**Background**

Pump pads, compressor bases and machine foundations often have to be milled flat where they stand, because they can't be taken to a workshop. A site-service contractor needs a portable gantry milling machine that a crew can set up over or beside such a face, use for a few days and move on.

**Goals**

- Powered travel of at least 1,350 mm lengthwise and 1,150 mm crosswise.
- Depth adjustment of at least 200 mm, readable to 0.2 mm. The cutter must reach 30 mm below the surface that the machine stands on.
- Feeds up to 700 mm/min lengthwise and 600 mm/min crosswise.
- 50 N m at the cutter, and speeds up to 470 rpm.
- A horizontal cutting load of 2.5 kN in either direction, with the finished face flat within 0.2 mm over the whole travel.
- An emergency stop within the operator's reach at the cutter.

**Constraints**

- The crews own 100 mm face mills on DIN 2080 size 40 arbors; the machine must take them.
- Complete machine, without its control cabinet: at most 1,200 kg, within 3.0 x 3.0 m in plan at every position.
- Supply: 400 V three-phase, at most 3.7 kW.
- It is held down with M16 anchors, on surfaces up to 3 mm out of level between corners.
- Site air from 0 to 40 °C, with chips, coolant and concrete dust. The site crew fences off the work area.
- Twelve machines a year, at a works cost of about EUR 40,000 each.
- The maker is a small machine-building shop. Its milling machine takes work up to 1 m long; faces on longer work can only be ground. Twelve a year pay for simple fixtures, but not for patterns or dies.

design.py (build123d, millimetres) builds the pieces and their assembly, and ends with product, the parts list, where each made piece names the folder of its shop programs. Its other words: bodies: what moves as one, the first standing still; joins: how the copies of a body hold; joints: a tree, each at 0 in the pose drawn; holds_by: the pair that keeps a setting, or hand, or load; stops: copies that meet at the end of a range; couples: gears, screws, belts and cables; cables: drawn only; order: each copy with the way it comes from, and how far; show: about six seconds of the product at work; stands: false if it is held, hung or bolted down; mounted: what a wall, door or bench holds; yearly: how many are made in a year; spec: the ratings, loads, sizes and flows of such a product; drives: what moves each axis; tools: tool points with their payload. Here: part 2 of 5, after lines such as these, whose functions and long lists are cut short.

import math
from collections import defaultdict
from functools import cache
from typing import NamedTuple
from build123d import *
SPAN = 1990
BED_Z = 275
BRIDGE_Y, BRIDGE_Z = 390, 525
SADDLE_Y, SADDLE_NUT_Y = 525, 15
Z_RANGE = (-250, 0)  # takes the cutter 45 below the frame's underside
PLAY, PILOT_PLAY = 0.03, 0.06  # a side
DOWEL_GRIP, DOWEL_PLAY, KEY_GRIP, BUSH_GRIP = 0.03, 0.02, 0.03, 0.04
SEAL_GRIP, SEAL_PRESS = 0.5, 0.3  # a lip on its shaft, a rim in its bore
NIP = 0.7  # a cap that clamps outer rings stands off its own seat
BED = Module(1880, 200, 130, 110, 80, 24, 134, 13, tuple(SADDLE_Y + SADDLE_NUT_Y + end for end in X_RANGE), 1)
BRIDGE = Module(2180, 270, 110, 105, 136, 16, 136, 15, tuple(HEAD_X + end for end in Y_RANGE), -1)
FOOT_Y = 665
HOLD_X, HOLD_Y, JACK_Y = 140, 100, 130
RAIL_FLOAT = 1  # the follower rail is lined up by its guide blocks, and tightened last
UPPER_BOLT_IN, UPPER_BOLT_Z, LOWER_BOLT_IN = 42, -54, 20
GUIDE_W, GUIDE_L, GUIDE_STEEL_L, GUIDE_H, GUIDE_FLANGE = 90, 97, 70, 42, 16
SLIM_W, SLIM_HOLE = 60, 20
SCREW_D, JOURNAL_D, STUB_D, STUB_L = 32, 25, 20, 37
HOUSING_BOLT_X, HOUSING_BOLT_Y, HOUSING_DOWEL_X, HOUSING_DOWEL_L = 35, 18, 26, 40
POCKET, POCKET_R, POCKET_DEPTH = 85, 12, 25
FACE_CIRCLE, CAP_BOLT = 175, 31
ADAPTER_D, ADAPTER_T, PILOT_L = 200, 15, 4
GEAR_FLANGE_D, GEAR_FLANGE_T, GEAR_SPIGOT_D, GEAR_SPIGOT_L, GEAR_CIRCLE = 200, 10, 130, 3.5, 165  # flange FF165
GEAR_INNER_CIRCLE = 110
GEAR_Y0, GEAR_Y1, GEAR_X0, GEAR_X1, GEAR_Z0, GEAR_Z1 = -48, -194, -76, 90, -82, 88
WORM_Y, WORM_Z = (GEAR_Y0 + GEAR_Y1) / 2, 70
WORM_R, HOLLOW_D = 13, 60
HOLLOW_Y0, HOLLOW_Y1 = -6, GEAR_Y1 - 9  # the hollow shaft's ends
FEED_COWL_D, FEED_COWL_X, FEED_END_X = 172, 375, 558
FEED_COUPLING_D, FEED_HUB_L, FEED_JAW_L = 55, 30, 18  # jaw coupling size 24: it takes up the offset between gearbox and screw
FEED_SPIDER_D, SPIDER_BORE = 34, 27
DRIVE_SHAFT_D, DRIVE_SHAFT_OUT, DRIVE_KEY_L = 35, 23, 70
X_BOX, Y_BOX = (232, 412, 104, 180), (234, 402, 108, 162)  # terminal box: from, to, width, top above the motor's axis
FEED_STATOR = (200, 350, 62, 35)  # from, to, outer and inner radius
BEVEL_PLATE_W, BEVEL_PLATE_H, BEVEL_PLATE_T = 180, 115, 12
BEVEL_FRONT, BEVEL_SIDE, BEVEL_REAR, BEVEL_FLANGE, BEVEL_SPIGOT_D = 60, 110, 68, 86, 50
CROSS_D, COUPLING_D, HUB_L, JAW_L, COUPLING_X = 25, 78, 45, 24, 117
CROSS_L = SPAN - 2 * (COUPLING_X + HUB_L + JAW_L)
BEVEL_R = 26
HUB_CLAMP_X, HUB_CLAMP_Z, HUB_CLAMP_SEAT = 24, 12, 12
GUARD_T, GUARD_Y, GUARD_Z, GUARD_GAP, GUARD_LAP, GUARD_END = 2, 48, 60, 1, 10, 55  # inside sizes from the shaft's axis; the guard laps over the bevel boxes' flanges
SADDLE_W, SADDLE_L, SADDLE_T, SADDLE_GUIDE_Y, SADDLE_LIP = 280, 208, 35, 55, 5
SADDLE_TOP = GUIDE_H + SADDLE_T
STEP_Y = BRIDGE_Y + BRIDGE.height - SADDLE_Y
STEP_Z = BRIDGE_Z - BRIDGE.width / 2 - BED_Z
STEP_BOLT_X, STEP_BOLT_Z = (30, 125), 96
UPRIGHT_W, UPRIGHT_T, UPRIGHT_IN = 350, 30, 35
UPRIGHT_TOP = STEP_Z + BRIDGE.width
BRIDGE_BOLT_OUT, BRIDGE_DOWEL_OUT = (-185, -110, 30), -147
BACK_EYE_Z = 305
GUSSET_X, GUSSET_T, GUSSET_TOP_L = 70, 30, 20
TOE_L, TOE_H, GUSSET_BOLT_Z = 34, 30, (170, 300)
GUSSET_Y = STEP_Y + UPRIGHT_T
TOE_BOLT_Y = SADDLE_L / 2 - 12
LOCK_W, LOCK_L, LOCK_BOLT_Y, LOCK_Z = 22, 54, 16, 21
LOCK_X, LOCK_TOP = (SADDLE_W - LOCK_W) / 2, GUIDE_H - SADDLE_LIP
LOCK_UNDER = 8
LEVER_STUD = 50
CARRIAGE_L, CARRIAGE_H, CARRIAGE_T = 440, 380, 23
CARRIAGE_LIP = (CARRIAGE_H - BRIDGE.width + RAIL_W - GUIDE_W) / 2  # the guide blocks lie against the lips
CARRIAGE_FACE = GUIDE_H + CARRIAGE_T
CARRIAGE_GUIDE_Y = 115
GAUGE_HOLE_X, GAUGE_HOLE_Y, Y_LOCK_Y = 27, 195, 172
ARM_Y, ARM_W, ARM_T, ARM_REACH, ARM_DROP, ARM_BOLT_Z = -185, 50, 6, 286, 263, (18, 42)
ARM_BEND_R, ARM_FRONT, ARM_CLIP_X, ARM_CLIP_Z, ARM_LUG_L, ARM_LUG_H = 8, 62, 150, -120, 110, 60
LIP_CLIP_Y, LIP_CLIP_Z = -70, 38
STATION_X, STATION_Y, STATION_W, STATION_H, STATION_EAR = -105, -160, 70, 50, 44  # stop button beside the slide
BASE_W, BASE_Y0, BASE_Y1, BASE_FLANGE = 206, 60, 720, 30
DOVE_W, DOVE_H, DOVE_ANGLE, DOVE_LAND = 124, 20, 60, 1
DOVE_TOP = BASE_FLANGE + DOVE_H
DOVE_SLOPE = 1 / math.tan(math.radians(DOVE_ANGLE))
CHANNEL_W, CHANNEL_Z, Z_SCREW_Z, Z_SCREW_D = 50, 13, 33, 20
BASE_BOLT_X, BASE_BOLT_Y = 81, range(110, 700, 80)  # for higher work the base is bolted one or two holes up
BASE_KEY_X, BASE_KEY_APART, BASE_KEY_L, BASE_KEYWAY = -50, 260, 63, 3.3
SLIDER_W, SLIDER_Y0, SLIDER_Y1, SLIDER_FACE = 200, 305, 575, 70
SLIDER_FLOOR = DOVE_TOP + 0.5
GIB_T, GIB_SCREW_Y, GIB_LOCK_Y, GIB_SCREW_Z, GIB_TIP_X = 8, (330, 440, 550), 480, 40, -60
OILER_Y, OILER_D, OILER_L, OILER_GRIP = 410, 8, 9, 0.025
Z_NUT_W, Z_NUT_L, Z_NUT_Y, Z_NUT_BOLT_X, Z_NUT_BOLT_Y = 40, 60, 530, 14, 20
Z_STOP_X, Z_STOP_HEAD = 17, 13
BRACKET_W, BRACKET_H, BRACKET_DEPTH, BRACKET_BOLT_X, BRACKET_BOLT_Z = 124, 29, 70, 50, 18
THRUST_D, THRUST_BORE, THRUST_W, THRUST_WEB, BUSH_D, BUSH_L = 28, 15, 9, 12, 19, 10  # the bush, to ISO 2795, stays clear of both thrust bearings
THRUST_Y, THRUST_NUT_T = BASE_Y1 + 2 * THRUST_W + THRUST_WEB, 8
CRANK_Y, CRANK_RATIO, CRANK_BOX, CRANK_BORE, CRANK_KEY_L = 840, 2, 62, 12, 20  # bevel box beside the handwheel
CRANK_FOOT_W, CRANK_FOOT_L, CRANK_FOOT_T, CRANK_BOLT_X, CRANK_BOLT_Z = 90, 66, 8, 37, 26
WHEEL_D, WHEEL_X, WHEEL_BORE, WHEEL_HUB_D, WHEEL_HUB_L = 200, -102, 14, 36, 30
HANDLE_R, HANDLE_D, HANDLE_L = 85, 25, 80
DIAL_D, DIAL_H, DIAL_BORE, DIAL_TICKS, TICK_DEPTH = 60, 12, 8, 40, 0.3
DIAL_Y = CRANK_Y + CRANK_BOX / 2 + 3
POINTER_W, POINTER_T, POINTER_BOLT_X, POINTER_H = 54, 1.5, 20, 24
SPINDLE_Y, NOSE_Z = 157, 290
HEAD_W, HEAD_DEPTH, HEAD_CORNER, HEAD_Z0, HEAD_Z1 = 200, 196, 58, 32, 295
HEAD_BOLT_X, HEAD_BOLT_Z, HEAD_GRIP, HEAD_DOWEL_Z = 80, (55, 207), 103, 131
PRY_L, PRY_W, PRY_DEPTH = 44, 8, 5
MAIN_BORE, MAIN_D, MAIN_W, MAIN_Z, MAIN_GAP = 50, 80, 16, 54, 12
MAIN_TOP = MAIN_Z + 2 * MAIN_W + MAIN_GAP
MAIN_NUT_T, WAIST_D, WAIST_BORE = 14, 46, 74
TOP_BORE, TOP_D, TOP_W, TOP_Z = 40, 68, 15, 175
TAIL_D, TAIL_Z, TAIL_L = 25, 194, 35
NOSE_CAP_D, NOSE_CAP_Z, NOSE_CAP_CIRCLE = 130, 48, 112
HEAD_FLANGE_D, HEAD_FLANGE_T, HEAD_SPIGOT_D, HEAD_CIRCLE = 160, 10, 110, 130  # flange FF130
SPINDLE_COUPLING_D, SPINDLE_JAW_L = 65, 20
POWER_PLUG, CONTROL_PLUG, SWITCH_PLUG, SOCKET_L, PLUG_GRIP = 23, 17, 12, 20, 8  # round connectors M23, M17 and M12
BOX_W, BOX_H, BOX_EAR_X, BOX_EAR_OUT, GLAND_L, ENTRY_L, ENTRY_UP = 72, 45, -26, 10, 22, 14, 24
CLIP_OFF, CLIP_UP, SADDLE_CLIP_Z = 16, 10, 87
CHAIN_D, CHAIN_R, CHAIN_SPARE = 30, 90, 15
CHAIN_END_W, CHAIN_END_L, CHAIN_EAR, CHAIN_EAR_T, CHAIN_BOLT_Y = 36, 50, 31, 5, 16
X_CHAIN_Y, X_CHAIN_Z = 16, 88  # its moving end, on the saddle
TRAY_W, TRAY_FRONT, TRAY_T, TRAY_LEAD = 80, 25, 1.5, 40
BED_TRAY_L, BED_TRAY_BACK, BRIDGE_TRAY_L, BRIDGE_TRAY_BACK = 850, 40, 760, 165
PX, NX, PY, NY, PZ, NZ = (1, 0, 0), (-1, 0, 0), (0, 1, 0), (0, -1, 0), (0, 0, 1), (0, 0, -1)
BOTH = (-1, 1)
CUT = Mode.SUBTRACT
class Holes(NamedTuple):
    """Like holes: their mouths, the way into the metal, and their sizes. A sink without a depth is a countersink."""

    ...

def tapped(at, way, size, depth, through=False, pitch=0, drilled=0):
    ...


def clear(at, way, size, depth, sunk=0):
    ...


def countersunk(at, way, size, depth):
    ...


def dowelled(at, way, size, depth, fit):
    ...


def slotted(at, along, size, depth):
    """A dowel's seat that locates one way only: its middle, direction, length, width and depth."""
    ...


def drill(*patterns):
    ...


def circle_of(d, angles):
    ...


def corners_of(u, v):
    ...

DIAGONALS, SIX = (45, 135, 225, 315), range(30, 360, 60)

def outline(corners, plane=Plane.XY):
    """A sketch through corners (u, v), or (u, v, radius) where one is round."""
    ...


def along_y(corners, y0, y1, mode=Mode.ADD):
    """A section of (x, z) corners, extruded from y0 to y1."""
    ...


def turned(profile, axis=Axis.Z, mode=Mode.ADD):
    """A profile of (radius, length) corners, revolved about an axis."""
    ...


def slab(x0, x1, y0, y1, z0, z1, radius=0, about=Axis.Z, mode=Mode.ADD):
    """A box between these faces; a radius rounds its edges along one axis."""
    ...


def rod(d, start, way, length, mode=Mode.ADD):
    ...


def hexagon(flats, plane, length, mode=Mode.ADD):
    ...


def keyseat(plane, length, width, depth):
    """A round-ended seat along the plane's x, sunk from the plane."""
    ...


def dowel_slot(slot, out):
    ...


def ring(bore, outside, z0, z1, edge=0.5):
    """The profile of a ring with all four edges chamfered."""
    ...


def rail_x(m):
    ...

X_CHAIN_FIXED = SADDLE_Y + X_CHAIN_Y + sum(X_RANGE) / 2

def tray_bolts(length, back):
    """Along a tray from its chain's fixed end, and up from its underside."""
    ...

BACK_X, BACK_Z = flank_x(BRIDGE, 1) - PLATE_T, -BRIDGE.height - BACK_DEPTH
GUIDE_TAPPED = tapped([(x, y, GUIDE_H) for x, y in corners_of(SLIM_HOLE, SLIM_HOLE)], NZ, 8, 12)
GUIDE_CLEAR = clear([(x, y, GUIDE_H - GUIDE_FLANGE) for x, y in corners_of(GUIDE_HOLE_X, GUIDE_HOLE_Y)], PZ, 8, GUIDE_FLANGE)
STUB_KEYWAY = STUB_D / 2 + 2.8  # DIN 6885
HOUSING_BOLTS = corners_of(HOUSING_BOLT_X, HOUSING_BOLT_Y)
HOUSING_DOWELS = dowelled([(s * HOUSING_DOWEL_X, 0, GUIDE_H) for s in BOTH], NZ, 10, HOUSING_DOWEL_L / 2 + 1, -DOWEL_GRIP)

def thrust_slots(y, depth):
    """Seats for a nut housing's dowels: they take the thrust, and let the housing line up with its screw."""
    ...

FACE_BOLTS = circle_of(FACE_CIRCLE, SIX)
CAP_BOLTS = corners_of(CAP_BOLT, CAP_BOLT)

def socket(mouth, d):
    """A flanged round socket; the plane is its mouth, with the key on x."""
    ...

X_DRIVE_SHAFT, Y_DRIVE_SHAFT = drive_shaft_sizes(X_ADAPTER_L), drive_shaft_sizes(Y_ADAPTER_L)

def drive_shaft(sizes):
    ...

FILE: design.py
@cache
def make_drive_shaft():
    return drive_shaft(X_DRIVE_SHAFT)


@cache
def make_bridge_drive_shaft():
    return drive_shaft(Y_DRIVE_SHAFT)


GEAR_OUTER_HOLES = clear([(x, -GEAR_FLANGE_T, z) for x, z in circle_of(GEAR_CIRCLE, DIAGONALS)], PY, 10, GEAR_FLANGE_T)
GEAR_INNER_HOLES = tapped([(x, GEAR_SPIGOT_L, z) for x, z in circle_of(GEAR_INNER_CIRCLE, DIAGONALS)], NY, 8, GEAR_SPIGOT_L + GEAR_FLANGE_T, True)
WORM_AXIS = Axis((0, WORM_Y, WORM_Z), PX)
GEAR_SEAL_D, WHEEL_R = 98, WORM_Z - WORM_R - 0.3


def gland(at, way, d, length=GLAND_L):
    """A cable gland on a wall, bored for its cable."""
    hexagon(2 * d + 2, Plane(at, z_dir=way), 5)
    turned([(0, 0), (d, 0), (d, length - 5), (d / 2 + 2, length), (0, length)], Axis(at, way))
    rod(d + 0.4, Vector(at) - Vector(way) * 6, way, length + 6, CUT)


def lid_screw(plane):
    """The head of a lid's captive screw, sunk flush."""
    rod(11, plane.origin, -plane.z_dir, 3, CUT)
    rod(8.5, plane.origin, -plane.z_dir, 3)
    hexagon(4, plane, -2, CUT)


def feed_socket(box):
    """The X motor's socket looks toward its gearbox, out of the head's way"""
    x0, _, width, top = box
    if box is X_BOX:
        return Plane((x0 + 2 - SOCKET_L, WORM_Y + 22, WORM_Z + top - 55), x_dir=PY, z_dir=NX)
    return Plane((x0 + 35, WORM_Y - width / 2 + 2 - SOCKET_L, WORM_Z + top - 55), x_dir=NZ, z_dir=NY)


def feed_gearmotor_case(box):
    # Teeth, bearings and the brake under the long cowl are the gearmotor's own, and are left out
    x0, x1, width, top = box
    cowl, top = FEED_COWL_D / 2, WORM_Z + top
    s0, s1, stator, _ = FEED_STATOR
    with BuildPart() as case:
        # gear housing with its output flange
        slab(GEAR_X0, GEAR_X1, GEAR_Y1, GEAR_Y0, GEAR_Z0, GEAR_Z1, 5, Axis.Y)
        turned([(0, GEAR_SPIGOT_L), (GEAR_SPIGOT_D / 2, GEAR_SPIGOT_L), (GEAR_SPIGOT_D / 2, 0), (GEAR_FLANGE_D / 2, 0), (GEAR_FLANGE_D / 2, -GEAR_FLANGE_T), (48, -GEAR_FLANGE_T), (48, -30), (62, -38), (62, GEAR_Y0), (0, GEAR_Y0)], Axis.Y)
        rod(124, (0, GEAR_Y1, 0), NY, 6)
        for x, z in circle_of(132, range(0, 360, 45)):
            rod(18, (x, GEAR_Y1, z), NY, 5)
            rod(8, (x, GEAR_Y1 - 5, z), PY, 12, CUT)
        for x, z in corners_of(62, 70):
            rod(20, (x, GEAR_Y0, z), PY, 5)
        hexagon(17, Plane((-12, WORM_Y, GEAR_Z1)), 5)  # oil plug
        for x, z in circle_of(116, range(0, 360, 90)):
            hexagon(13, Plane((x, -GEAR_FLANGE_T, z), z_dir=NY), 6)  # bolts of the flange
        # motor flange and end shield
        slab(GEAR_X1 - 4, GEAR_X1 + 42, WORM_Y - 96, WORM_Y + 96, WORM_Z - 142, WORM_Z + 60, 70, Axis.X)
        turned([(0, 125), (70, 125), (66, 150), (68, 172), (76, 176), (76, 192), (68, 194), (68, FEED_COWL_X), (0, FEED_COWL_X)], WORM_AXIS)
        rod(22, (150, WORM_Y, WORM_Z + 60), PZ, 12)
        hexagon(14, Plane((150, WORM_Y, WORM_Z + 72)), 7)  # breather
        for y, z in circle_of(154, DIAGONALS):
            rod(18, (176, WORM_Y + y, WORM_Z + z), PX, 18)
            hexagon(10, Plane((176, WORM_Y + y, WORM_Z + z), z_dir=NX), 6)  # tie bolts
        # cooling fins
        for y, z in circle_of(2, [a for a in range(0, 360, 15) if not 50 < a < 130]):
            extrude(outline([(-2.5, 66), (2.5, 66), (1.2, 80), (-1.2, 80)], Plane((196, WORM_Y, WORM_Z), x_dir=(0, z, -y), z_dir=PX)), FEED_COWL_X - 196, dir=PX)
        # fan cowl
        turned([(0, FEED_COWL_X), (cowl, FEED_COWL_X), (cowl, FEED_END_X - 36, 60), (cowl - 15, FEED_END_X, 12), (60, FEED_END_X), (58, FEED_END_X - 3), (56, FEED_END_X), (24, FEED_END_X), (22, FEED_END_X + 2), (0, FEED_END_X + 2)], WORM_AXIS)
        # terminal box and lid
        slab(x0 + 12, x1 - 12, WORM_Y - width / 2 + 8, WORM_Y + width / 2 - 8, WORM_Z + 40, top - 70, 6)
        slab(x0 + 2, x1 - 2, WORM_Y - width / 2 + 2, WORM_Y + width / 2 - 2, top - 90, top - 20, 8)
        slab(x0, x1, WORM_Y - width / 2, WORM_Y + width / 2, top - 24, top, 10)
        chamfer(case.faces().sort_by(Axis.Z)[-1].outer_wire().edges(), 3)
        for x, y in corners_of((x1 - x0) / 2 - 12, width / 2 - 12):
            lid_screw(Plane(((x0 + x1) / 2 + x, WORM_Y + y, top)))
        for side in BOTH:
            for x in (-42, 0, 42) if box is X_BOX and side < 0 else (10, 48):
                rod(20, ((x0 + x1) / 2 + x, WORM_Y + side * (width / 2 - 1), top - 48), (0, -side, 0), 2.5, CUT)  # knock-outs
        slab(x0 + 7, x1 - 7, WORM_Y - width / 2 + 7, WORM_Y + width / 2 - 7, top - 84, top - 8, mode=CUT)
        socket(feed_socket(box), POWER_PLUG)
        # rooms for the wheel, the worm, the windings and the fan
        turned([(0, GEAR_SPIGOT_L), (40, GEAR_SPIGOT_L), (40, -10), (HOLLOW_D / 2 + PLAY, -10), (HOLLOW_D / 2 + PLAY, WORM_Y + 30), (45, WORM_Y + 30), (45, WORM_Y + 22), (WHEEL_R + 5, WORM_Y + 22), (WHEEL_R + 5, WORM_Y - 22), (45, WORM_Y - 22), (45, WORM_Y - 30), (HOLLOW_D / 2 + PLAY, WORM_Y - 30), (HOLLOW_D / 2 + PLAY, GEAR_Y1 + 4), (GEAR_SEAL_D / 2, GEAR_Y1 + 4), (GEAR_SEAL_D / 2, GEAR_Y1 - 6), (0, GEAR_Y1 - 6)], Axis.Y, CUT)
        turned([(0, -68), (8 + PLAY, -68), (8 + PLAY, -40), (WORM_R + 2, -40), (WORM_R + 2, 130), (10 + PLAY, 130), (10 + PLAY, 165), (stator - 4, 175), (stator - 4, s0), (stator, s0), (stator, s1), (stator - 4, s1), (stator - 4, 385), (10 + PLAY, 385), (10 + PLAY, 415), (cowl - 6, 415), (cowl - 6, 505), (50, FEED_END_X - 8), (0, FEED_END_X - 8)], WORM_AXIS, CUT)
        drill(GEAR_OUTER_HOLES, GEAR_INNER_HOLES)
    return case.part


@cache
def make_x_gearmotor_case():
    return feed_gearmotor_case(X_BOX)


@cache
def make_y_gearmotor_case():
    return feed_gearmotor_case(Y_BOX)


def stator(sizes, axis):
    a, b, outer, inner = sizes
    with BuildPart() as part:
        turned([(inner, a), (inner + 4, a), (inner + 4, a - 20, 6), (outer - 7, a - 20, 6), (outer - 7, a), (outer, a), (outer, b), (outer - 7, b), (outer - 7, b + 20, 6), (inner + 4, b + 20, 6), (inner + 4, b), (inner, b)], axis)
    return part.part


@cache
def make_feed_stator():
    return stator(FEED_STATOR, WORM_AXIS)


def fan(axis, at, radius, width):
    turned([(0, at + width - 4), (radius, at + width - 4), (radius, at + width), (0, at + width)], axis)
    across = Plane(axis.position + axis.direction * at, z_dir=axis.direction)
    for angle in (0, 45, 90, 135):
        extrude(outline(corners_of(radius - 1, 1), across.rotated(tuple(axis.direction * angle))), width - 2, dir=axis.direction)


@cache
def make_feed_rotor():
    a, b, _, inner = FEED_STATOR
    with BuildPart() as rotor:
        turned([(0, -66), (8, -66), (8, -39.9), (WORM_R, -39.9), (WORM_R, 129.9), (10, 129.9), (10, a), (inner - 0.5, a), (inner - 0.5, b), (10, b), (10, 480), (0, 480)], WORM_AXIS)
        fan(WORM_AXIS, 440, 68, 40)
    return rotor.part


@cache
def make_feed_worm_wheel():
    bore, r = DRIVE_SHAFT_D / 2, HOLLOW_D / 2
    half = [(r, 29.95), (42, 29.95), (42, 16), (WHEEL_R, 16)]
    with BuildPart() as wheel:
        turned([(bore + 1, HOLLOW_Y0), (r, HOLLOW_Y0), *[(radius, WORM_Y + y) for radius, y in half], *[(radius, WORM_Y - y) for radius, y in reversed(half)], (r, HOLLOW_Y1), (bore + 1, HOLLOW_Y1), (bore, HOLLOW_Y1 + 1), (bore, HOLLOW_Y0 - 1)], Axis.Y)
        slab(-5, 5, HOLLOW_Y1, HOLLOW_Y0, 0, bore + 3.3, mode=CUT)
    return wheel.part


@cache
def make_feed_output_seal():
    a, b, y0, y1 = HOLLOW_D / 2, GEAR_SEAL_D / 2, GEAR_Y1 - 5, GEAR_Y1 + 4
    with BuildPart() as seal:
        turned([(a + 1, y0), (b, y0), (b, y1), (b - 2, y1), (b - 2, y0 + 2), (a + 2.5, y0 + 2), (a + 2.5, y1 - 1), (a - SEAL_GRIP, y1 - 1), (a - SEAL_GRIP, y1 - 3)], Axis.Y)
    return seal.part


# ---------------------------------------------------------------- cross drive

BEVEL_PLATE_SHAPE = [(x, y, 10) for x, y in corners_of(BEVEL_PLATE_W / 2, BEVEL_PLATE_H / 2)]
BEVEL_PILOT_SHAPE = [(x, y, POCKET_R) for x, y in corners_of(POCKET / 2 - PILOT_PLAY, POCKET / 2 - PILOT_PLAY)]
BEVEL_PLATE_BLOCK = clear([(x, y, BEVEL_PLATE_T) for x, y in FACE_BOLTS if abs(x) > 1], NZ, 10, BEVEL_PLATE_T)
BEVEL_PLATE_BOX = countersunk([(x, y, -PILOT_L) for x, y in CAP_BOLTS], PZ, 8, PILOT_L + BEVEL_PLATE_T)


@cache
def make_bevel_plate():
    r = BEVEL_SPIGOT_D / 2
    with BuildPart() as plate:
        extrude(outline(BEVEL_PLATE_SHAPE), BEVEL_PLATE_T, dir=PZ)
        extrude(outline(BEVEL_PILOT_SHAPE), PILOT_L, dir=NZ)
        turned([(0, -PILOT_L), (r, -PILOT_L), (r, BEVEL_PLATE_T - 0.8), (r + 0.8, BEVEL_PLATE_T), (0, BEVEL_PLATE_T)], mode=CUT)
        drill(BEVEL_PLATE_BLOCK, BEVEL_PLATE_BOX)
    return plate.part


BEVEL_FIX = tapped([(x, -BEVEL_FRONT, z) for x, z in CAP_BOLTS], PY, 8, 12, True)


@cache
def make_bevel_box_case():
    f = BEVEL_FLANGE / 2
    with BuildPart() as case:
        rod(68, (0, -BEVEL_FRONT, 0), PY, BEVEL_FRONT + BEVEL_REAR)
        turned([(0, -41), (30, -41), (39, -30), (39, 30), (33, 50), (33, BEVEL_SIDE), (0, BEVEL_SIDE)], Axis.X)
        slab(-f, f, -BEVEL_FRONT, 12 - BEVEL_FRONT, -f, f, 8, Axis.Y)
        slab(-f, f, BEVEL_REAR - 12, BEVEL_REAR, -f, f, 8, Axis.Y)
        slab(BEVEL_SIDE - 12, BEVEL_SIDE, -f, f, -f, f, 8, Axis.X)
        rod(BEVEL_SPIGOT_D - 0.02, (0, -BEVEL_FRONT, 0), NY, 4)
        for x, y in ((92, 36), (-34, 42)):  # mounting lugs
            rod(20, (x, y, -46), PZ, 92)
            rod(9, (x, y, -46), PZ, 92, CUT)
        for x, z in CAP_BOLTS:
            rod(8, (x, BEVEL_REAR, z), NY, 8, CUT)
        turned([(0, -BEVEL_FRONT - 4), (17.5 + PLAY, -BEVEL_FRONT - 4), (17.5 + PLAY, -34), (BEVEL_R + 2, -34), (BEVEL_R + 2, BEVEL_R + 2), (0, BEVEL_R + 2)], Axis.Y, CUT)
        turned([(0, -34), (BEVEL_R + 2.5, -34), (BEVEL_R + 2.5, 34), (CROSS_D / 2 + PLAY, 34), (CROSS_D / 2 + PLAY, BEVEL_SIDE), (0, BEVEL_SIDE)], Axis.X, CUT)
        drill(BEVEL_FIX)
    return case.part


@cache
def make_bevel_box_input():
    mouth = -BEVEL_FRONT - BEVEL_PLATE_T + 2
    with BuildPart() as gear:
        turned([(STUB_D / 2 + 1, mouth), (17.5, mouth), (17.5, -33.95), (BEVEL_R - 0.2, -33.95), (BEVEL_R - 0.2, -BEVEL_R), (15.8, -16), (0, -16), (0, -33), (STUB_D / 2, -33), (STUB_D / 2, mouth + 1)], Axis.Y)
        slab(-3, 3, mouth, -35, -STUB_KEYWAY, STUB_KEYWAY, mode=CUT)
    return gear.part


def bevel_box_output(side):
    """The output shaft, with its gear on the near (1) or the far (-1) side of the input."""
    r, end = CROSS_D / 2, COUPLING_X + HUB_L
    with BuildPart() as shaft:
        turned([(0, side * 20), (r, side * 20), (r, end - 1), (r - 1, end), (0, end)], Axis.X)
        turned([(radius, side * x) for radius, x in ((0, 16), (15.8, 16), (BEVEL_R - 0.2, BEVEL_R), (BEVEL_R - 0.2, 33.95), (0, 33.95))], Axis.X)
    return shaft.part


@cache
def make_left_bevel_output():
    return bevel_box_output(1)


@cache
def make_right_bevel_output():
    # With the gear on the far side, the right screw turns the same way as the left one.
    return bevel_box_output(-1)


@cache
def make_cross_shaft():
    with BuildPart() as shaft:
        rod(CROSS_D, (-CROSS_L / 2, 0, 0), PX, CROSS_L)
    return shaft.part


# Two like halves cover the cross shaft and its couplings, on free threads of the tail blocks.
# The upper one comes off alone, to reach the clamping hubs.
GUARD_FACE, GUARD_TOP, GUARD_OUT = -BEVEL_FRONT - BEVEL_PLATE_T, GUARD_Z + GUARD_T, GUARD_Y + GUARD_T
GUARD_X, GUARD_EAR_TOP = SPAN / 2 - BEVEL_SIDE + GUARD_LAP, FACE_CIRCLE / 2 + 12
GUARD_SHAPE = [(GUARD_OUT, GUARD_GAP), (GUARD_OUT, GUARD_TOP, 2 * GUARD_T), (-GUARD_OUT, GUARD_TOP, 2 * GUARD_T), (-GUARD_OUT, GUARD_GAP), (-GUARD_Y, GUARD_GAP), (-GUARD_Y, GUARD_Z, GUARD_T), (GUARD_Y, GUARD_Z, GUARD_T), (GUARD_Y, GUARD_GAP)]
GUARD_EAR = [(GUARD_FACE, GUARD_EAR_TOP), (GUARD_FACE, GUARD_Z, 2 * GUARD_T), (GUARD_Y - GUARD_T, GUARD_Z), (GUARD_Y - GUARD_T, GUARD_TOP), (GUARD_FACE + GUARD_T, GUARD_TOP, GUARD_T), (GUARD_FACE + GUARD_T, GUARD_EAR_TOP)]
GUARD_HOLES = clear([(s * SPAN / 2, GUARD_FACE + GUARD_T, FACE_CIRCLE / 2) for s in BOTH], NY, 10, GUARD_T)


@cache
def make_cross_guard():
    with BuildPart() as guard:
        extrude(outline(GUARD_SHAPE, Plane.YZ), GUARD_X, both=True)
        for s in BOTH:
            extrude(outline(GUARD_EAR, Plane.YZ.offset(s * GUARD_X)), SPAN / 2 + GUARD_END - GUARD_X, dir=(s, 0, 0))
            slab(s * (GUARD_X - GUARD_T), s * GUARD_X, -GUARD_Y - 0.5, GUARD_Y + 0.5, GUARD_Y, GUARD_Z + 0.5)  # strip tacked in over the bevel box's flange
        drill(GUARD_HOLES)
    return guard.part


HUB_CLAMP = tapped([(HUB_CLAMP_X, -1, HUB_CLAMP_Z)], NY, 8, 34, True)
HUB_SET = tapped([(0, SPINDLE_COUPLING_D / 2, TAIL_L / 2)], NY, 6, (SPINDLE_COUPLING_D - TAIL_D) / 2, True)
FEED_HUB_SET = tapped([(0, FEED_COUPLING_D / 2, FEED_HUB_L / 2)], NY, 6, (FEED_COUPLING_D - STUB_D) / 2, True)


def sectors(inner, outer, z0, length, angles, width):
    for a in angles:
        with BuildSketch(Plane.XY.offset(z0)) as sketch:
            Polygon((0, 0), *circle_of(4 * outer, (a - width / 2, a + width / 2)), align=None)
            Circle(outer, mode=Mode.INTERSECT)
            Circle(inner, mode=CUT)
        extrude(sketch.sketch, length, dir=PZ)


def jaw_hub(d, length, jaw, clamped):
    with BuildPart() as hub:
        turned(ring(CROSS_D, d, 0, length, 1))
        sectors(d / 4 + 0.2, d / 2 - 1, length, jaw - 2, (60, 180, 300), 42)
        if clamped:
            slab(0, d, -1, 1, 0, 2 * HUB_CLAMP_Z, mode=CUT)
            slab(0, d, -d, d, 2 * HUB_CLAMP_Z, 2 * HUB_CLAMP_Z + 2, mode=CUT)
            drill(HUB_CLAMP, clear([(HUB_CLAMP_X, d / 2, HUB_CLAMP_Z)], NY, 8, d / 2, d / 2 - HUB_CLAMP_SEAT))
        else:
            slab(-4, 4, 0, CROSS_D / 2 + 3.3, 0, length, mode=CUT)
            drill(HUB_SET)
    return hub.part


def spider(d, jaw, core=0):
    core = core or d / 2
    with BuildPart() as part:
        turned(ring(SPIDER_BORE, core, 0, jaw))
        sectors(core / 2 - 1, d / 2 - 1.5, 2, jaw - 4, range(30, 360, 60), 18)
    return part.part


@cache
def make_cross_coupling_hub():
    return jaw_hub(COUPLING_D, HUB_L, JAW_L, True)


@cache
def make_cross_coupling_spider():
    return spider(COUPLING_D, JAW_L)


@cache
def make_feed_coupling_hub():
    with BuildPart() as hub:
        turned(ring(STUB_D, FEED_COUPLING_D, 0, FEED_HUB_L))
        sectors(FEED_SPIDER_D / 2 + 0.2, FEED_COUPLING_D / 2 - 1, FEED_HUB_L, FEED_JAW_L - 2, (60, 180, 300), 42)
        slab(-3, 3, 0, STUB_KEYWAY, 0, FEED_HUB_L, mode=CUT)
        drill(FEED_HUB_SET)
    return hub.part


@cache
def make_feed_coupling_spider():
    return spider(FEED_COUPLING_D, FEED_JAW_L, FEED_SPIDER_D)


# ---------------------------------------------------------------- saddles and uprights

SADDLE_GUIDES = corners_of(rail_x(BED), SADDLE_GUIDE_Y)
GUIDE_BOLTS = [(x + u, y + v) for x, y in SADDLE_GUIDES for u, v, _ in GUIDE_TAPPED.at]
SADDLE_SEAT = GUIDE_H + HOUSING_DOWEL_L / 2
SADDLE_CHANNEL = (-rail_x(BED) - SLIM_W / 2 - RAIL_FLOAT, rail_x(BED) + SLIM_W / 2)  # the master rail's blocks lie against its right wall
SADDLE_FRONT = clear([(x, y, STEP_Z) for x, y in GUIDE_BOLTS if y < STEP_Y], NZ, 8, STEP_Z - GUIDE_H, STEP_Z - SADDLE_SEAT)
SADDLE_REAR = clear([(x, y, SADDLE_TOP) for x, y in GUIDE_BOLTS if y > STEP_Y], NZ, 8, SADDLE_T, SADDLE_TOP - SADDLE_SEAT)
SADDLE_NUT = clear([(x, SADDLE_NUT_Y + y, SADDLE_TOP) for x, y in HOUSING_BOLTS], NZ, 10, SADDLE_T, SADDLE_TOP - SADDLE_SEAT)
SADDLE_SLOTS = thrust_slots(SADDLE_NUT_Y, SADDLE_SEAT - GUIDE_H + 1)
SADDLE_PUNCH = Holes([(x, SADDLE_NUT_Y, SADDLE_TOP) for x, _, _ in HOUSING_DOWELS.at], NZ, 15, SADDLE_TOP - SADDLE_SEAT)
SADDLE_LOCK = clear([(x, y, SADDLE_TOP) for x, y in corners_of(LOCK_X, LOCK_BOLT_Y)], NZ, 8, SADDLE_TOP - LOCK_TOP, SADDLE_TOP - SADDLE_SEAT)
SADDLE_TOES = tapped([(s * GUSSET_X, TOE_BOLT_Y, SADDLE_TOP) for s in BOTH], NZ, 10, 23)
STEP_BOLTS = [(s * x, STEP_BOLT_Z) for s in BOTH for x in STEP_BOLT_X]
SADDLE_STEP = tapped([(x, STEP_Y, z) for x, z in STEP_BOLTS], NY, 12, 23)
SADDLE_DOWEL = dowelled([(0, STEP_Y, STEP_BOLT_Z)], NY, 10, 17, -DOWEL_GRIP)
SADDLE_CHAIN = tapped([(-SADDLE_W / 2, X_CHAIN_Y + s * CHAIN_BOLT_Y, X_CHAIN_Z - CHAIN_EAR) for s in BOTH], PX, 6, 14)

SADDLE_CLIP = tapped([(0, -SADDLE_L / 2, SADDLE_CLIP_Z)], PY, 6, 12)


@cache
def make_saddle():
    with BuildPart() as saddle:
        slab(-SADDLE_W / 2, SADDLE_W / 2, -SADDLE_L / 2, SADDLE_L / 2, LOCK_TOP, STEP_Z, 4)
        slab(-SADDLE_W, SADDLE_W, STEP_Y, SADDLE_L, SADDLE_TOP, STEP_Z, mode=CUT)
        slab(*SADDLE_CHANNEL, -SADDLE_L, SADDLE_L, LOCK_TOP, GUIDE_H, mode=CUT)
        for slot in SADDLE_SLOTS:
            dowel_slot(slot, NZ)
        drill(SADDLE_FRONT, SADDLE_REAR, SADDLE_NUT, SADDLE_PUNCH, SADDLE_LOCK, SADDLE_TOES, SADDLE_STEP, SADDLE_DOWEL, SADDLE_CHAIN, SADDLE_CLIP)
    return saddle.part


def upright_shape(side):
    return [(x - side * UPRIGHT_IN, z) for x, z in ((-UPRIGHT_W / 2, SADDLE_TOP), (UPRIGHT_W / 2, SADDLE_TOP), (UPRIGHT_W / 2, UPRIGHT_TOP), (-UPRIGHT_W / 2, UPRIGHT_TOP))]


def upright_holes(side):
    rows = (STEP_Z + LOWER_BOLT_IN, UPRIGHT_TOP - LOWER_BOLT_IN)
    holes = {
        "step": clear([(x, GUSSET_Y, z) for x, z in STEP_BOLTS], NY, 12, UPRIGHT_T),
        "bridge": clear([(side * out, GUSSET_Y, z) for out in BRIDGE_BOLT_OUT for z in rows], NY, 12, UPRIGHT_T),
        "gussets": clear([(s * GUSSET_X, STEP_Y, z) for s in BOTH for z in GUSSET_BOLT_Z], PY, 10, UPRIGHT_T, 11),
    }
    if side < 0:
        holes["eye"] = tapped([(0, GUSSET_Y, BACK_EYE_Z)], NY, 12, UPRIGHT_T, True)
    return holes


def upright_slots(side):
    """The saddle gives the upright and the bridge their heights, so these dowels only locate them lengthwise."""
    return [slotted((x, STEP_Y, z), PZ, 10, 16) for x, z in ((0, STEP_BOLT_Z), (side * BRIDGE_DOWEL_OUT, BRIDGE_Z - BED_Z))]


def upright(side):
    with BuildPart() as plate:
        along_y(upright_shape(side), STEP_Y, GUSSET_Y)
        drill(*upright_holes(side).values())
        for slot in upright_slots(side):
            dowel_slot(slot, NY)
    return plate.part


@cache
def make_left_upright():
    return upright(-1)


@cache
def make_right_upright():
    return upright(1)


GUSSET_SHAPE = [(GUSSET_Y, SADDLE_TOP), (SADDLE_L / 2, SADDLE_TOP), (SADDLE_L / 2, SADDLE_TOP + TOE_H), (SADDLE_L / 2 - TOE_L, SADDLE_TOP + TOE_H, 12), (GUSSET_Y + GUSSET_TOP_L, UPRIGHT_TOP), (GUSSET_Y, UPRIGHT_TOP)]
GUSSET_BACK = tapped([(0, GUSSET_Y, z) for z in GUSSET_BOLT_Z], PY, 10, 24)
GUSSET_TOE = clear([(0, TOE_BOLT_Y, SADDLE_TOP + TOE_H)], NZ, 10, TOE_H)


@cache
def make_gusset():
    with BuildPart() as gusset:
        extrude(outline(GUSSET_SHAPE, Plane.YZ), GUSSET_T / 2, both=True)
        drill(GUSSET_BACK, GUSSET_TOE)
    return gusset.part


LOCK_FIX = tapped([(0, s * LOCK_BOLT_Y, LOCK_TOP) for s in BOTH], NZ, 8, 18)
LOCK_SCREW = tapped([(-LOCK_W / 2, 0, LOCK_Z)], PX, 10, LOCK_W, True)


@cache
def make_lock_block():
    with BuildPart() as block:
        slab(-LOCK_W / 2, LOCK_W / 2, -LOCK_L / 2, LOCK_L / 2, LOCK_UNDER, LOCK_TOP, 2)
        drill(LOCK_FIX, LOCK_SCREW)
    return block.part


def clamp_lever(d):
    """An adjustable lever on a brass-tipped stud; the tip is the origin."""
    with BuildPart() as lever:
        turned([(0, 0), (d / 2 - 1, 0), (d / 2 - 1, 2), (d / 2, 3), (d / 2, LEVER_STUD), (9, LEVER_STUD), (9, LEVER_STUD + 8), (11, LEVER_STUD + 10), (10, LEVER_STUD + 28), (0, LEVER_STUD + 28)])
        along_y([(0, LEVER_STUD + 14), (62, LEVER_STUD + 28, 3), (62, LEVER_STUD + 38, 3), (0, LEVER_STUD + 26)], -5, 5)
    return lever.part


@cache
def make_saddle_lock_lever():
    return clamp_lever(10)


@cache
def make_slide_lock_lever():
    return clamp_lever(8)


Y_LOCK_L = CARRIAGE_H / 2 - BRIDGE.width / 2 + 3


@cache
def make_carriage_lock_screw():
    with BuildPart() as screw:
        turned([(0, 0), (3, 0), (3, 2), (5, 4), (5, Y_LOCK_L), (0, Y_LOCK_L)])
        hexagon(17, Plane.XY.offset(Y_LOCK_L), 7)
    return screw.part


# ---------------------------------------------------------------- carriage

CARRIAGE_GUIDES = corners_of(rail_x(BRIDGE), CARRIAGE_GUIDE_Y)
BASE_FIXED = [y for y in BASE_BOLT_Y if y > BRIDGE_Z - CARRIAGE_H / 2]
CARRIAGE_BLOCKS = tapped([(x + u, y + v, GUIDE_H) for x, y in CARRIAGE_GUIDES for u, v, _ in GUIDE_CLEAR.at], PZ, 8, 16)
CARRIAGE_NUT = clear([(x, y, CARRIAGE_FACE) for x, y in HOUSING_BOLTS], NZ, 10, CARRIAGE_T, 11)
CARRIAGE_SLOTS = thrust_slots(0, CARRIAGE_T + 0.5)
CARRIAGE_FOOT = tapped([(BRIDGE_Z - BASE_FIXED[0], s * BASE_BOLT_X, CARRIAGE_FACE) for s in BOTH], NZ, 10, 24)
CARRIAGE_BASE = tapped([(BRIDGE_Z - z, s * BASE_BOLT_X, CARRIAGE_FACE) for z in BASE_FIXED[1:] for s in BOTH], NZ, 10, CARRIAGE_T, True)
CARRIAGE_KEYS = [((s * BASE_KEY_APART / 2, BASE_KEY_X, CARRIAGE_FACE), PX, BASE_KEY_L, 10 - KEY_GRIP, 5) for s in BOTH]  # DIN 6885
CARRIAGE_STATION = tapped([(STATION_X + s * STATION_EAR, STATION_Y, CARRIAGE_FACE) for s in BOTH], NZ, 6, 12)
CARRIAGE_GAUGE = tapped([(s * GAUGE_HOLE_X, GAUGE_HOLE_Y, CARRIAGE_FACE) for s in BOTH], NZ, 10, CARRIAGE_T, True)
CARRIAGE_LOCK = tapped([(-CARRIAGE_H / 2, Y_LOCK_Y, LOCK_Z)], PX, 10, CARRIAGE_LIP, True)
CARRIAGE_ARM = tapped([(-CARRIAGE_H / 2, ARM_Y, z) for z in ARM_BOLT_Z], PX, 6, 14)
CARRIAGE_CLIP = tapped([(-CARRIAGE_H / 2, LIP_CLIP_Y, LIP_CLIP_Z)], PX, 6, 12)


@cache
def make_carriage():
    with BuildPart() as carriage:
        slab(-CARRIAGE_H / 2, CARRIAGE_H / 2, -CARRIAGE_L / 2, CARRIAGE_L / 2, LOCK_UNDER, CARRIAGE_FACE)
        slab(CARRIAGE_LIP - CARRIAGE_H / 2, CARRIAGE_H / 2 - CARRIAGE_LIP, -CARRIAGE_L, CARRIAGE_L, 0, GUIDE_H, mode=CUT)
        for slot in CARRIAGE_SLOTS:
            dowel_slot(slot, NZ)
        for seat in CARRIAGE_KEYS:
            dowel_slot(seat, PZ)
        drill(CARRIAGE_BLOCKS, CARRIAGE_NUT, CARRIAGE_FOOT, CARRIAGE_BASE, CARRIAGE_STATION, CARRIAGE_GAUGE, CARRIAGE_LOCK, CARRIAGE_ARM, CARRIAGE_CLIP)
    return carriage.part


# The cable arm lies along +x from its front end, and hangs down behind the bridge, where its lug drives the energy chain.
ARM_CHAIN = (ARM_REACH, CHAIN_END_L / 2 - ARM_LUG_L, CHAIN_END_W / 2 - ARM_DROP)
ARM_FIX = clear([(ARM_FRONT - z, 0, ARM_T) for z in ARM_BOLT_Z], NZ, 6, ARM_T)
ARM_TOP_CLIP = tapped([(ARM_CLIP_X, 0, ARM_T)], NZ, 6, ARM_T, True)
ARM_LEG_CLIP = tapped([(ARM_REACH, 0, ARM_CLIP_Z)], NX, 6, ARM_T, True)
ARM_LUG = tapped([(ARM_REACH, ARM_CHAIN[1] + s * CHAIN_BOLT_Y, ARM_CHAIN[2] + CHAIN_EAR) for s in BOTH], NX, 6, ARM_T, True)


@cache
def make_cable_arm():
    with BuildPart() as arm:
        along_y([(0, 0), (ARM_REACH - ARM_T, 0, ARM_BEND_R), (ARM_REACH - ARM_T, -ARM_DROP), (ARM_REACH, -ARM_DROP), (ARM_REACH, ARM_T, ARM_BEND_R + ARM_T), (0, ARM_T)], -ARM_W / 2, ARM_W / 2)
        slab(ARM_REACH - ARM_T, ARM_REACH, -ARM_LUG_L, 0, -ARM_DROP, ARM_LUG_H - ARM_DROP)
        drill(ARM_FIX, ARM_TOP_CLIP, ARM_LEG_CLIP, ARM_LUG)
    return arm.part


# A tray lies along +x from its chain's fixed end, with its back on y = 0.
BED_LANE = (SADDLE_W - BED.width + CHAIN_END_W) / 2
BRIDGE_LANE = ARM_REACH - ARM_FRONT + BACK_Z + CHAIN_END_W / 2


def tray_holes(length, back, ear):
    return {
        "back": clear([(x, TRAY_T, z) for x, z in tray_bolts(length, back)], NY, 6, TRAY_T),
        "chain": clear([(s * CHAIN_BOLT_Y, ear, TRAY_T) for s in BOTH], NZ, 6, TRAY_T),
    }


def over_bolts(y, d):
    """Holes in the bed's tray, for the tools that level the plate under it."""
    return Holes([(FOOT_Y + s * y - X_CHAIN_FIXED, HOLD_X - BED.width / 2, TRAY_T) for s in BOTH], NZ, d, TRAY_T, True)


BRIDGE_TRAY_HOLES = tray_holes(BRIDGE_TRAY_L, BRIDGE_TRAY_BACK, BRIDGE_LANE + CHAIN_EAR)
BED_TRAY_HOLES = tray_holes(BED_TRAY_L, BED_TRAY_BACK, BED_LANE - CHAIN_EAR) | {"socket": over_bolts(HOLD_Y, 38), "key": over_bolts(JACK_Y, 14)}


def tray(length, back, holes):
    t, w = TRAY_T, TRAY_W
    with BuildPart() as part:
        extrude(outline([(0, back), (0, 0, 2 * t), (w, 0, 2 * t), (w, TRAY_FRONT), (w - t, TRAY_FRONT), (w - t, t, t), (t, t, t), (t, back)], Plane.YZ.offset(-TRAY_LEAD)), length, dir=PX)
        drill(*holes.values())
    return part.part


@cache
def make_cable_tray():
    return tray(BRIDGE_TRAY_L, BRIDGE_TRAY_BACK, BRIDGE_TRAY_HOLES)


@cache
def make_bed_tray():
    return tray(BED_TRAY_L, BED_TRAY_BACK, BED_TRAY_HOLES)


CHAIN_END_HOLES = clear([(CHAIN_EAR, s * CHAIN_BOLT_Y, CHAIN_EAR_T) for s in BOTH], NZ, 6, CHAIN_EAR_T)


@cache
def make_chain_end():
    w, end = CHAIN_END_W / 2, CHAIN_END_L / 2
    with BuildPart() as bracket:
        slab(-w, w, -end, end, 0, CHAIN_END_W, 3, Axis.Y)
        slab(0, CHAIN_EAR + 8, -end, end, 0, CHAIN_EAR_T, 4)
        rod(CHAIN_D + 0.4, (0, -end, w), PY, CHAIN_END_L, CUT)
        drill(CHAIN_END_HOLES)
    return bracket.part


# ---------------------------------------------------------------- vertical slide


def flank(z):
    """Half the dovetail's width at z."""
    return DOVE_W / 2 - (DOVE_TOP - z) * DOVE_SLOPE


BASE_HOLES = clear([(s * BASE_BOLT_X, y, BASE_FLANGE) for y in BASE_BOLT_Y for s in BOTH], NZ, 10, BASE_FLANGE, 11)
Z_STOP_Y = (Z_NUT_Y + Z_RANGE[0] - (Z_NUT_L + Z_STOP_HEAD) / 2, Z_NUT_Y + Z_RANGE[1] + (Z_NUT_L + Z_STOP_HEAD) / 2)
BASE_STOPS = tapped([(Z_STOP_X, y, CHANNEL_Z) for y in Z_STOP_Y], NZ, 8, CHANNEL_Z, True)
BASE_END = tapped([(s * BRACKET_BOLT_X, BASE_Y1, BRACKET_BOLT_Z) for s in BOTH], NY, 8, 18)
BASE_KEYWAY_W = 10 + DOWEL_PLAY


@cache
def make_slide_base():
    land = DOVE_TOP - DOVE_LAND
    half = [(BASE_W / 2, 0), (BASE_W / 2, BASE_FLANGE), (flank(BASE_FLANGE), BASE_FLANGE), (flank(land), land), (flank(land), DOVE_TOP), (CHANNEL_W / 2, DOVE_TOP), (CHANNEL_W / 2, CHANNEL_Z)]
    with BuildPart() as base:
        along_y(half + [(-x, z) for x, z in reversed(half)], BASE_Y0, BASE_Y1)
        slab(BASE_KEY_X - BASE_KEYWAY_W / 2, BASE_KEY_X + BASE_KEYWAY_W / 2, BASE_Y0, BASE_Y1, 0, BASE_KEYWAY, mode=CUT)
        drill(BASE_HOLES, BASE_STOPS, BASE_END)
    return base.part


SLIDER_SOLE = BASE_FLANGE + PLAY
SLIDER_HEAD = tapped([(s * HEAD_BOLT_X, NOSE_Z + z, SLIDER_FACE) for z in HEAD_BOLT_Z for s in BOTH], NZ, 12, 20)
SLIDER_DOWEL = dowelled([(-HEAD_BOLT_X, NOSE_Z + HEAD_DOWEL_Z, SLIDER_FACE)], NZ, 10, 15, DOWEL_PLAY)
SLIDER_SLOT = slotted((HEAD_BOLT_X, NOSE_Z + HEAD_DOWEL_Z, SLIDER_FACE), PX, 10, 15)
Z_NUT_BOLTS = [(x, Z_NUT_Y + y) for x, y in corners_of(Z_NUT_BOLT_X, Z_NUT_BOLT_Y)]
SLIDER_NUT = clear([(x, y, SLIDER_FACE) for x, y in Z_NUT_BOLTS], NZ, 6, SLIDER_FACE - SLIDER_FLOOR, 8.5)
SLIDER_GIB = tapped([(-SLIDER_W / 2, y, GIB_SCREW_Z) for y in (*GIB_SCREW_Y, GIB_LOCK_Y)], PX, 8, SLIDER_W / 2 + GIB_TIP_X, True)
SLIDER_OILER = Holes([(SLIDER_W / 2, OILER_Y, GIB_SCREW_Z)], NX, OILER_D, SLIDER_W / 2 - flank(BASE_FLANGE), True, reamed=True)


@cache
def make_slider():
    land = SLIDER_SOLE + DOVE_LAND
    half = [(flank(land) + PLAY, BASE_FLANGE), (flank(land) + PLAY, land), (flank(SLIDER_FLOOR) + PLAY, SLIDER_FLOOR)]
    with BuildPart() as slider:
        slab(-SLIDER_W / 2, SLIDER_W / 2, SLIDER_Y0, SLIDER_Y1, SLIDER_SOLE, SLIDER_FACE)
        along_y(half + [(-x - GIB_T - 0.2, z) for x, z in reversed(half)], SLIDER_Y0, SLIDER_Y1, CUT)
        drill(SLIDER_HEAD, SLIDER_DOWEL, SLIDER_NUT, SLIDER_GIB, SLIDER_OILER)
        dowel_slot(SLIDER_SLOT, PZ)
    return slider.part


@cache
def make_ball_oiler():
    r = (OILER_D + OILER_GRIP) / 2
    with BuildPart() as oiler:
        turned([(0, -OILER_L), (r - 0.6, -OILER_L), (r, 1 - OILER_L), (r, 0), (2, 0), (1.6, -0.8), (0.9, -0.3), (0, -0.1)])
    return oiler.part


GIB_Z = (BASE_FLANGE + 1, DOVE_TOP)
GIB_SHAPE = [(-flank(GIB_Z[0]) - PLAY, GIB_Z[0]), (-flank(GIB_Z[1]) - PLAY, GIB_Z[1]), (-flank(GIB_Z[1]) - PLAY - GIB_T, GIB_Z[1]), (-flank(GIB_Z[0]) - PLAY - GIB_T, GIB_Z[0])]
GIB_SEATS = Holes([(GIB_TIP_X - 10, y, z) for _, y, z in SLIDER_GIB.at], PX, 8.2, 10)


@cache
def make_gib():
    with BuildPart() as gib:
        along_y(GIB_SHAPE, SLIDER_Y0, SLIDER_Y1)
        drill(GIB_SEATS)
    return gib.part


Z_AXIS = Axis((0, 0, Z_SCREW_Z), PY)
Z_NUT_HOLES = tapped([(x, y, SLIDER_FLOOR) for x, y in Z_NUT_BOLTS], NZ, 6, 11)
THRUST_END, Z_SCREW_END = THRUST_Y + THRUST_NUT_T + 2, DIAL_Y + DIAL_H + 18


@cache
def make_slide_nut():
    with BuildPart() as nut:
        slab(-Z_NUT_W / 2, Z_NUT_W / 2, Z_NUT_Y - Z_NUT_L / 2, Z_NUT_Y + Z_NUT_L / 2, 2 * Z_SCREW_Z - SLIDER_FLOOR, SLIDER_FLOOR)
        rod(Z_SCREW_D + 2 * PLAY, (0, Z_NUT_Y - Z_NUT_L / 2, Z_SCREW_Z), PY, Z_NUT_L, CUT)
        drill(Z_NUT_HOLES)
    return nut.part


@cache
def make_slide_screw():
    # The trapezoidal thread is drawn at its outside diameter
    r, j, c, d = Z_SCREW_D / 2, THRUST_BORE / 2, CRANK_BORE / 2, DIAL_BORE / 2
    with BuildPart() as screw:
        turned([(0, BASE_Y0), (r - 2, BASE_Y0), (r, BASE_Y0 + 2), (r, BASE_Y1), (j, BASE_Y1), (j, THRUST_END), (c, THRUST_END), (c, DIAL_Y - 0.5), (c - 0.5, DIAL_Y), (d, DIAL_Y), (d, Z_SCREW_END - 0.6), (d - 0.6, Z_SCREW_END), (0, Z_SCREW_END)], Z_AXIS)
        keyseat(Plane((0, CRANK_Y, Z_SCREW_Z + c), x_dir=PY, z_dir=PZ), CRANK_KEY_L, 4 - KEY_GRIP, 2.5)  # DIN 6885
    return screw.part


BRACKET_TOP = BASE_Y1 + BRACKET_H
BRACKET_SHAPE = [(-BRACKET_W / 2, 0), (BRACKET_W / 2, 0), (BRACKET_W / 2, BRACKET_DEPTH, 12), (-BRACKET_W / 2, BRACKET_DEPTH, 12)]
BRACKET_HOLES = clear([(x, BRACKET_TOP, z) for x, _, z in BASE_END.at], NY, 8, BRACKET_H, 9)
BRACKET_CRANK = tapped([(x, BRACKET_TOP, Z_SCREW_Z + z) for x, z in corners_of(CRANK_BOLT_X, CRANK_BOLT_Z)], NY, 6, 15)
THRUST_SEAT_D = THRUST_D + 0.8  # the housing washers centre themselves


def tick(start, end, up):
    """An engraved 90 degree groove."""
    start, end = Vector(start), Vector(end)
    extrude(outline([(-TICK_DEPTH, 0), (0, -TICK_DEPTH), (TICK_DEPTH, 0)], Plane(start, x_dir=Vector(up).cross(end - start), z_dir=end - start)), (end - start).length, dir=(end - start).normalized(), mode=CUT)


@cache
def make_screw_bracket():
    y0, y1, seat, bush = BASE_Y1, BRACKET_TOP, THRUST_SEAT_D / 2, BUSH_D / 2
    with BuildPart() as bracket:
        along_y(BRACKET_SHAPE, y0, y1)
        turned([(0, y0), (seat, y0), (seat, y0 + THRUST_W), (bush, y0 + THRUST_W), (bush, THRUST_Y - THRUST_W), (seat, THRUST_Y - THRUST_W), (seat, y1), (0, y1)], Z_AXIS, CUT)
        drill(BRACKET_HOLES, BRACKET_CRANK)
    return bracket.part


@cache
def make_screw_bush():
    with BuildPart() as bush:
        turned(ring(THRUST_BORE + 2 * PLAY, BUSH_D + BUSH_GRIP, 0, BUSH_L))
    return bush.part


DIAL = ring(DIAL_BORE + 0.03, DIAL_D, 0, DIAL_H)  # it is set to zero, and clamped by a knurled nut
DIAL_MARKS = [circle_of(DIAL_D + 1, [k * 360 / DIAL_TICKS]) + circle_of(DIAL_D - (10 if k % 5 else 18), [k * 360 / DIAL_TICKS]) for k in range(DIAL_TICKS)]  # 0.1 mm a tick


@cache
def make_depth_dial():
    with BuildPart() as dial:
        turned(DIAL)
        for start, end in DIAL_MARKS:
            tick((*start, DIAL_H), (*end, DIAL_H), PZ)
    return dial.part


POINTER_SHAPE = [(-POINTER_W / 2, -7, 3), (POINTER_W / 2, -7, 3), (POINTER_W / 2, 7, 3), (5, 7), (0.5, POINTER_H), (-0.5, POINTER_H), (-5, 7), (-POINTER_W / 2, 7, 3)]  # its tip is level with the ticks
POINTER_HOLES = clear([(s * POINTER_BOLT_X, 0, POINTER_T) for s in BOTH], NZ, 5, POINTER_T)


@cache
def make_dial_pointer():
    with BuildPart() as pointer:
        extrude(outline(POINTER_SHAPE), POINTER_T, dir=PZ)
        drill(POINTER_HOLES)
    return pointer.part


# The bevel box lies about the crossing of its shafts: the hollow one on y, and the handwheel's toward -x.
CRANK_FOOT_Y, POINTER_Y = BRACKET_TOP - CRANK_Y, DIAL_Y + DIAL_H - POINTER_H - CRANK_Y
CRANK_HOLES = clear([(x, CRANK_FOOT_Y + CRANK_FOOT_T, z) for x, z in corners_of(CRANK_BOLT_X, CRANK_BOLT_Z)], NY, 6, CRANK_FOOT_T)
CRANK_POINTER = tapped([(s * POINTER_BOLT_X, POINTER_Y, -CRANK_BOX / 2) for s in BOTH], PZ, 5, 9)
CRANK_PINION_R, CRANK_HOLLOW_R, LANTERN_TOP = BEVEL_R / CRANK_RATIO, 10, THRUST_END + 5 - CRANK_Y
WHEEL_FLAT = WHEEL_BORE / 2 - 1


@cache
def make_slide_bevel_case():
    # Teeth and bearings are the gearbox's own, and are left out
    half, hollow, shaft = CRANK_BOX / 2, CRANK_HOLLOW_R + PLAY, WHEEL_BORE / 2 + PLAY
    with BuildPart() as case:
        slab(-half, half, -half, half, -half, half, 4, Axis.Y)
        slab(-CRANK_FOOT_W / 2, CRANK_FOOT_W / 2, CRANK_FOOT_Y, CRANK_FOOT_Y + CRANK_FOOT_T, -CRANK_FOOT_L / 2, CRANK_FOOT_L / 2, 6, Axis.Y)
        rod(44, (0, CRANK_FOOT_Y, 0), PY, -CRANK_FOOT_Y)
        turned([(0, 0), (20, 0), (20, -48), (15, -54), (15, WHEEL_X + 2), (0, WHEEL_X + 2)], Axis.X)
        turned([(0, CRANK_FOOT_Y), (16, CRANK_FOOT_Y), (16, LANTERN_TOP), (hollow, LANTERN_TOP), (hollow, -20), (BEVEL_R + 2, -20), (BEVEL_R + 2, 16), (hollow, 16), (hollow, half), (0, half)], Axis.Y, CUT)
        turned([(0, 0), (CRANK_PINION_R + 2, 0), (CRANK_PINION_R + 2, -34), (shaft, -34), (shaft, WHEEL_X), (0, WHEEL_X)], Axis.X, CUT)
        drill(CRANK_HOLES, CRANK_POINTER)
    return case.part


@cache
def make_slide_bevel_input():
    r, end = WHEEL_BORE / 2, WHEEL_X - WHEEL_HUB_L
    with BuildPart() as pinion:
        turned([(0, -16), (16 / CRANK_RATIO - 0.2, -16), (CRANK_PINION_R - 0.2, -BEVEL_R), (CRANK_PINION_R - 0.2, -33.95), (r, -33.95), (r, end + 1), (r - 1, end), (0, end)], Axis.X)
        slab(end, WHEEL_X - 2, WHEEL_FLAT, r, -r, r, mode=CUT)
    return pinion.part


@cache
def make_slide_bevel_output():
    bore, r, top = CRANK_BORE / 2, CRANK_HOLLOW_R, CRANK_BOX / 2 + 1
    with BuildPart() as gear:
        turned([(bore + 0.5, LANTERN_TOP), (r, LANTERN_TOP), (r, -19.95), (BEVEL_R - 0.2, -19.95), (BEVEL_R - 0.2, -CRANK_PINION_R), (15.8, -16 / CRANK_RATIO), (r, -16 / CRANK_RATIO), (r, top), (bore, top), (bore, LANTERN_TOP + 0.5)], Axis.Y)
        slab(-2, 2, LANTERN_TOP, top, 0, bore + 1.8, mode=CUT)
    return gear.part


WHEEL_SET = tapped([(0, -WHEEL_HUB_D / 2, 8)], PY, 6, (WHEEL_HUB_D - WHEEL_BORE) / 2 + 1, True)


@cache
def make_handwheel():
    r, hub, face, grip = WHEEL_D / 2, WHEEL_HUB_D / 2, WHEEL_HUB_L + 4, HANDLE_D / 2
    with BuildPart() as wheel:
        turned([(WHEEL_BORE / 2, 0), (hub, 0), (hub, 20), (r - 24, 24), (r - 24, 16, 3), (r, 16, 8), (r, face, 6), (r - 24, face, 2), (r - 24, 29), (hub, WHEEL_HUB_L), (WHEEL_BORE / 2, WHEEL_HUB_L)])
        turned([(0, face), (8, face), (8, face + 12), (grip, face + HANDLE_L - 20, 30), (grip - 3, face + HANDLE_L, 5), (0, face + HANDLE_L)], Axis((HANDLE_R, 0, 0), PZ))
        drill(WHEEL_SET)
    return wheel.part


@cache
def make_knurled_nut():
    with BuildPart() as nut:
        turned([(4, 0), (8, 0), (8, 10.4), (16, 10.4), (16, 18.4), (4, 18.4)])
    return nut.part


# ---------------------------------------------------------------- spindle

HEAD_SHAPE = [(-HEAD_W / 2, HEAD_DEPTH / 2), (-HEAD_W / 2, HEAD_CORNER - HEAD_DEPTH / 2), (HEAD_CORNER - HEAD_W / 2, -HEAD_DEPTH / 2), (HEAD_W / 2 - HEAD_CORNER, -HEAD_DEPTH / 2), (HEAD_W / 2, HEAD_CORNER - HEAD_DEPTH / 2), (HEAD_W / 2, HEAD_DEPTH / 2)]
HEAD_HOLES = clear([(s * HEAD_BOLT_X, -HEAD_DEPTH / 2, z) for z in HEAD_BOLT_Z for s in BOTH], PY, 12, HEAD_DEPTH, HEAD_DEPTH - HEAD_GRIP)
HEAD_DOWELS = dowelled([(s * HEAD_BOLT_X, HEAD_DEPTH / 2, HEAD_DOWEL_Z) for s in BOTH], NY, 10, 17, -DOWEL_GRIP)
HEAD_MOTOR = tapped([(x, y, HEAD_Z1) for x, y in circle_of(HEAD_CIRCLE, DIAGONALS)], NZ, 8, 18)
NOSE_CAP_BOLTS = circle_of(NOSE_CAP_CIRCLE, SIX)
RECESS_Z = NOSE_CAP_Z + NIP
HEAD_CAP = tapped([(x, y, RECESS_Z) for x, y in NOSE_CAP_BOLTS], PZ, 6, 17)
TOP_SEAT = (TOP_Z - 5, TAIL_Z)
HEAD_LOWER_BORE = [(NOSE_CAP_D / 2 + 1.5, HEAD_Z0), (NOSE_CAP_D / 2 + 0.5, HEAD_Z0 + 1), (NOSE_CAP_D / 2 + 0.5, RECESS_Z), (MAIN_D / 2 + 1, RECESS_Z), (MAIN_D / 2, RECESS_Z + 1), (MAIN_D / 2, MAIN_TOP), (WAIST_BORE / 2, MAIN_TOP), (WAIST_BORE / 2, TOP_SEAT[0] - 5), (TOP_D / 2, TOP_SEAT[0]), (TOP_D / 2, TOP_SEAT[1])]
HEAD_UPPER_BORE = [(MAIN_D / 2, TOP_SEAT[1]), (MAIN_D / 2, HEAD_Z1 - 5), (HEAD_SPIGOT_D / 2, HEAD_Z1 - 5), (HEAD_SPIGOT_D / 2, HEAD_Z1 - 0.8), (HEAD_SPIGOT_D / 2 + 0.8, HEAD_Z1)]


@cache
def make_spindle_housing():
    with BuildPart() as housing:
        extrude(outline(HEAD_SHAPE, Plane.XY.offset(HEAD_Z0)), HEAD_Z1 - HEAD_Z0, dir=PZ)
        turned([(0, HEAD_Z0), *HEAD_LOWER_BORE, *HEAD_UPPER_BORE, (0, HEAD_Z1)], mode=CUT)
        for s in BOTH:  # notches to prise the head off its dowels
            keyseat(Plane((s * HEAD_W / 2, HEAD_DEPTH / 2, HEAD_DOWEL_Z), x_dir=PZ, z_dir=PY), PRY_L, 2 * PRY_W, PRY_DEPTH)
        drill(HEAD_HOLES, HEAD_DOWELS, HEAD_MOTOR, HEAD_CAP)
    return housing.part


MAIN_THREAD = (MAIN_TOP - 1, MAIN_TOP + MAIN_NUT_T + 1)
TOP_CLIP = (TOP_Z + TOP_W, 1.85, 37.5)  # from, width, diameter: DIN 471
SPINDLE_END = TAIL_Z + TAIL_L
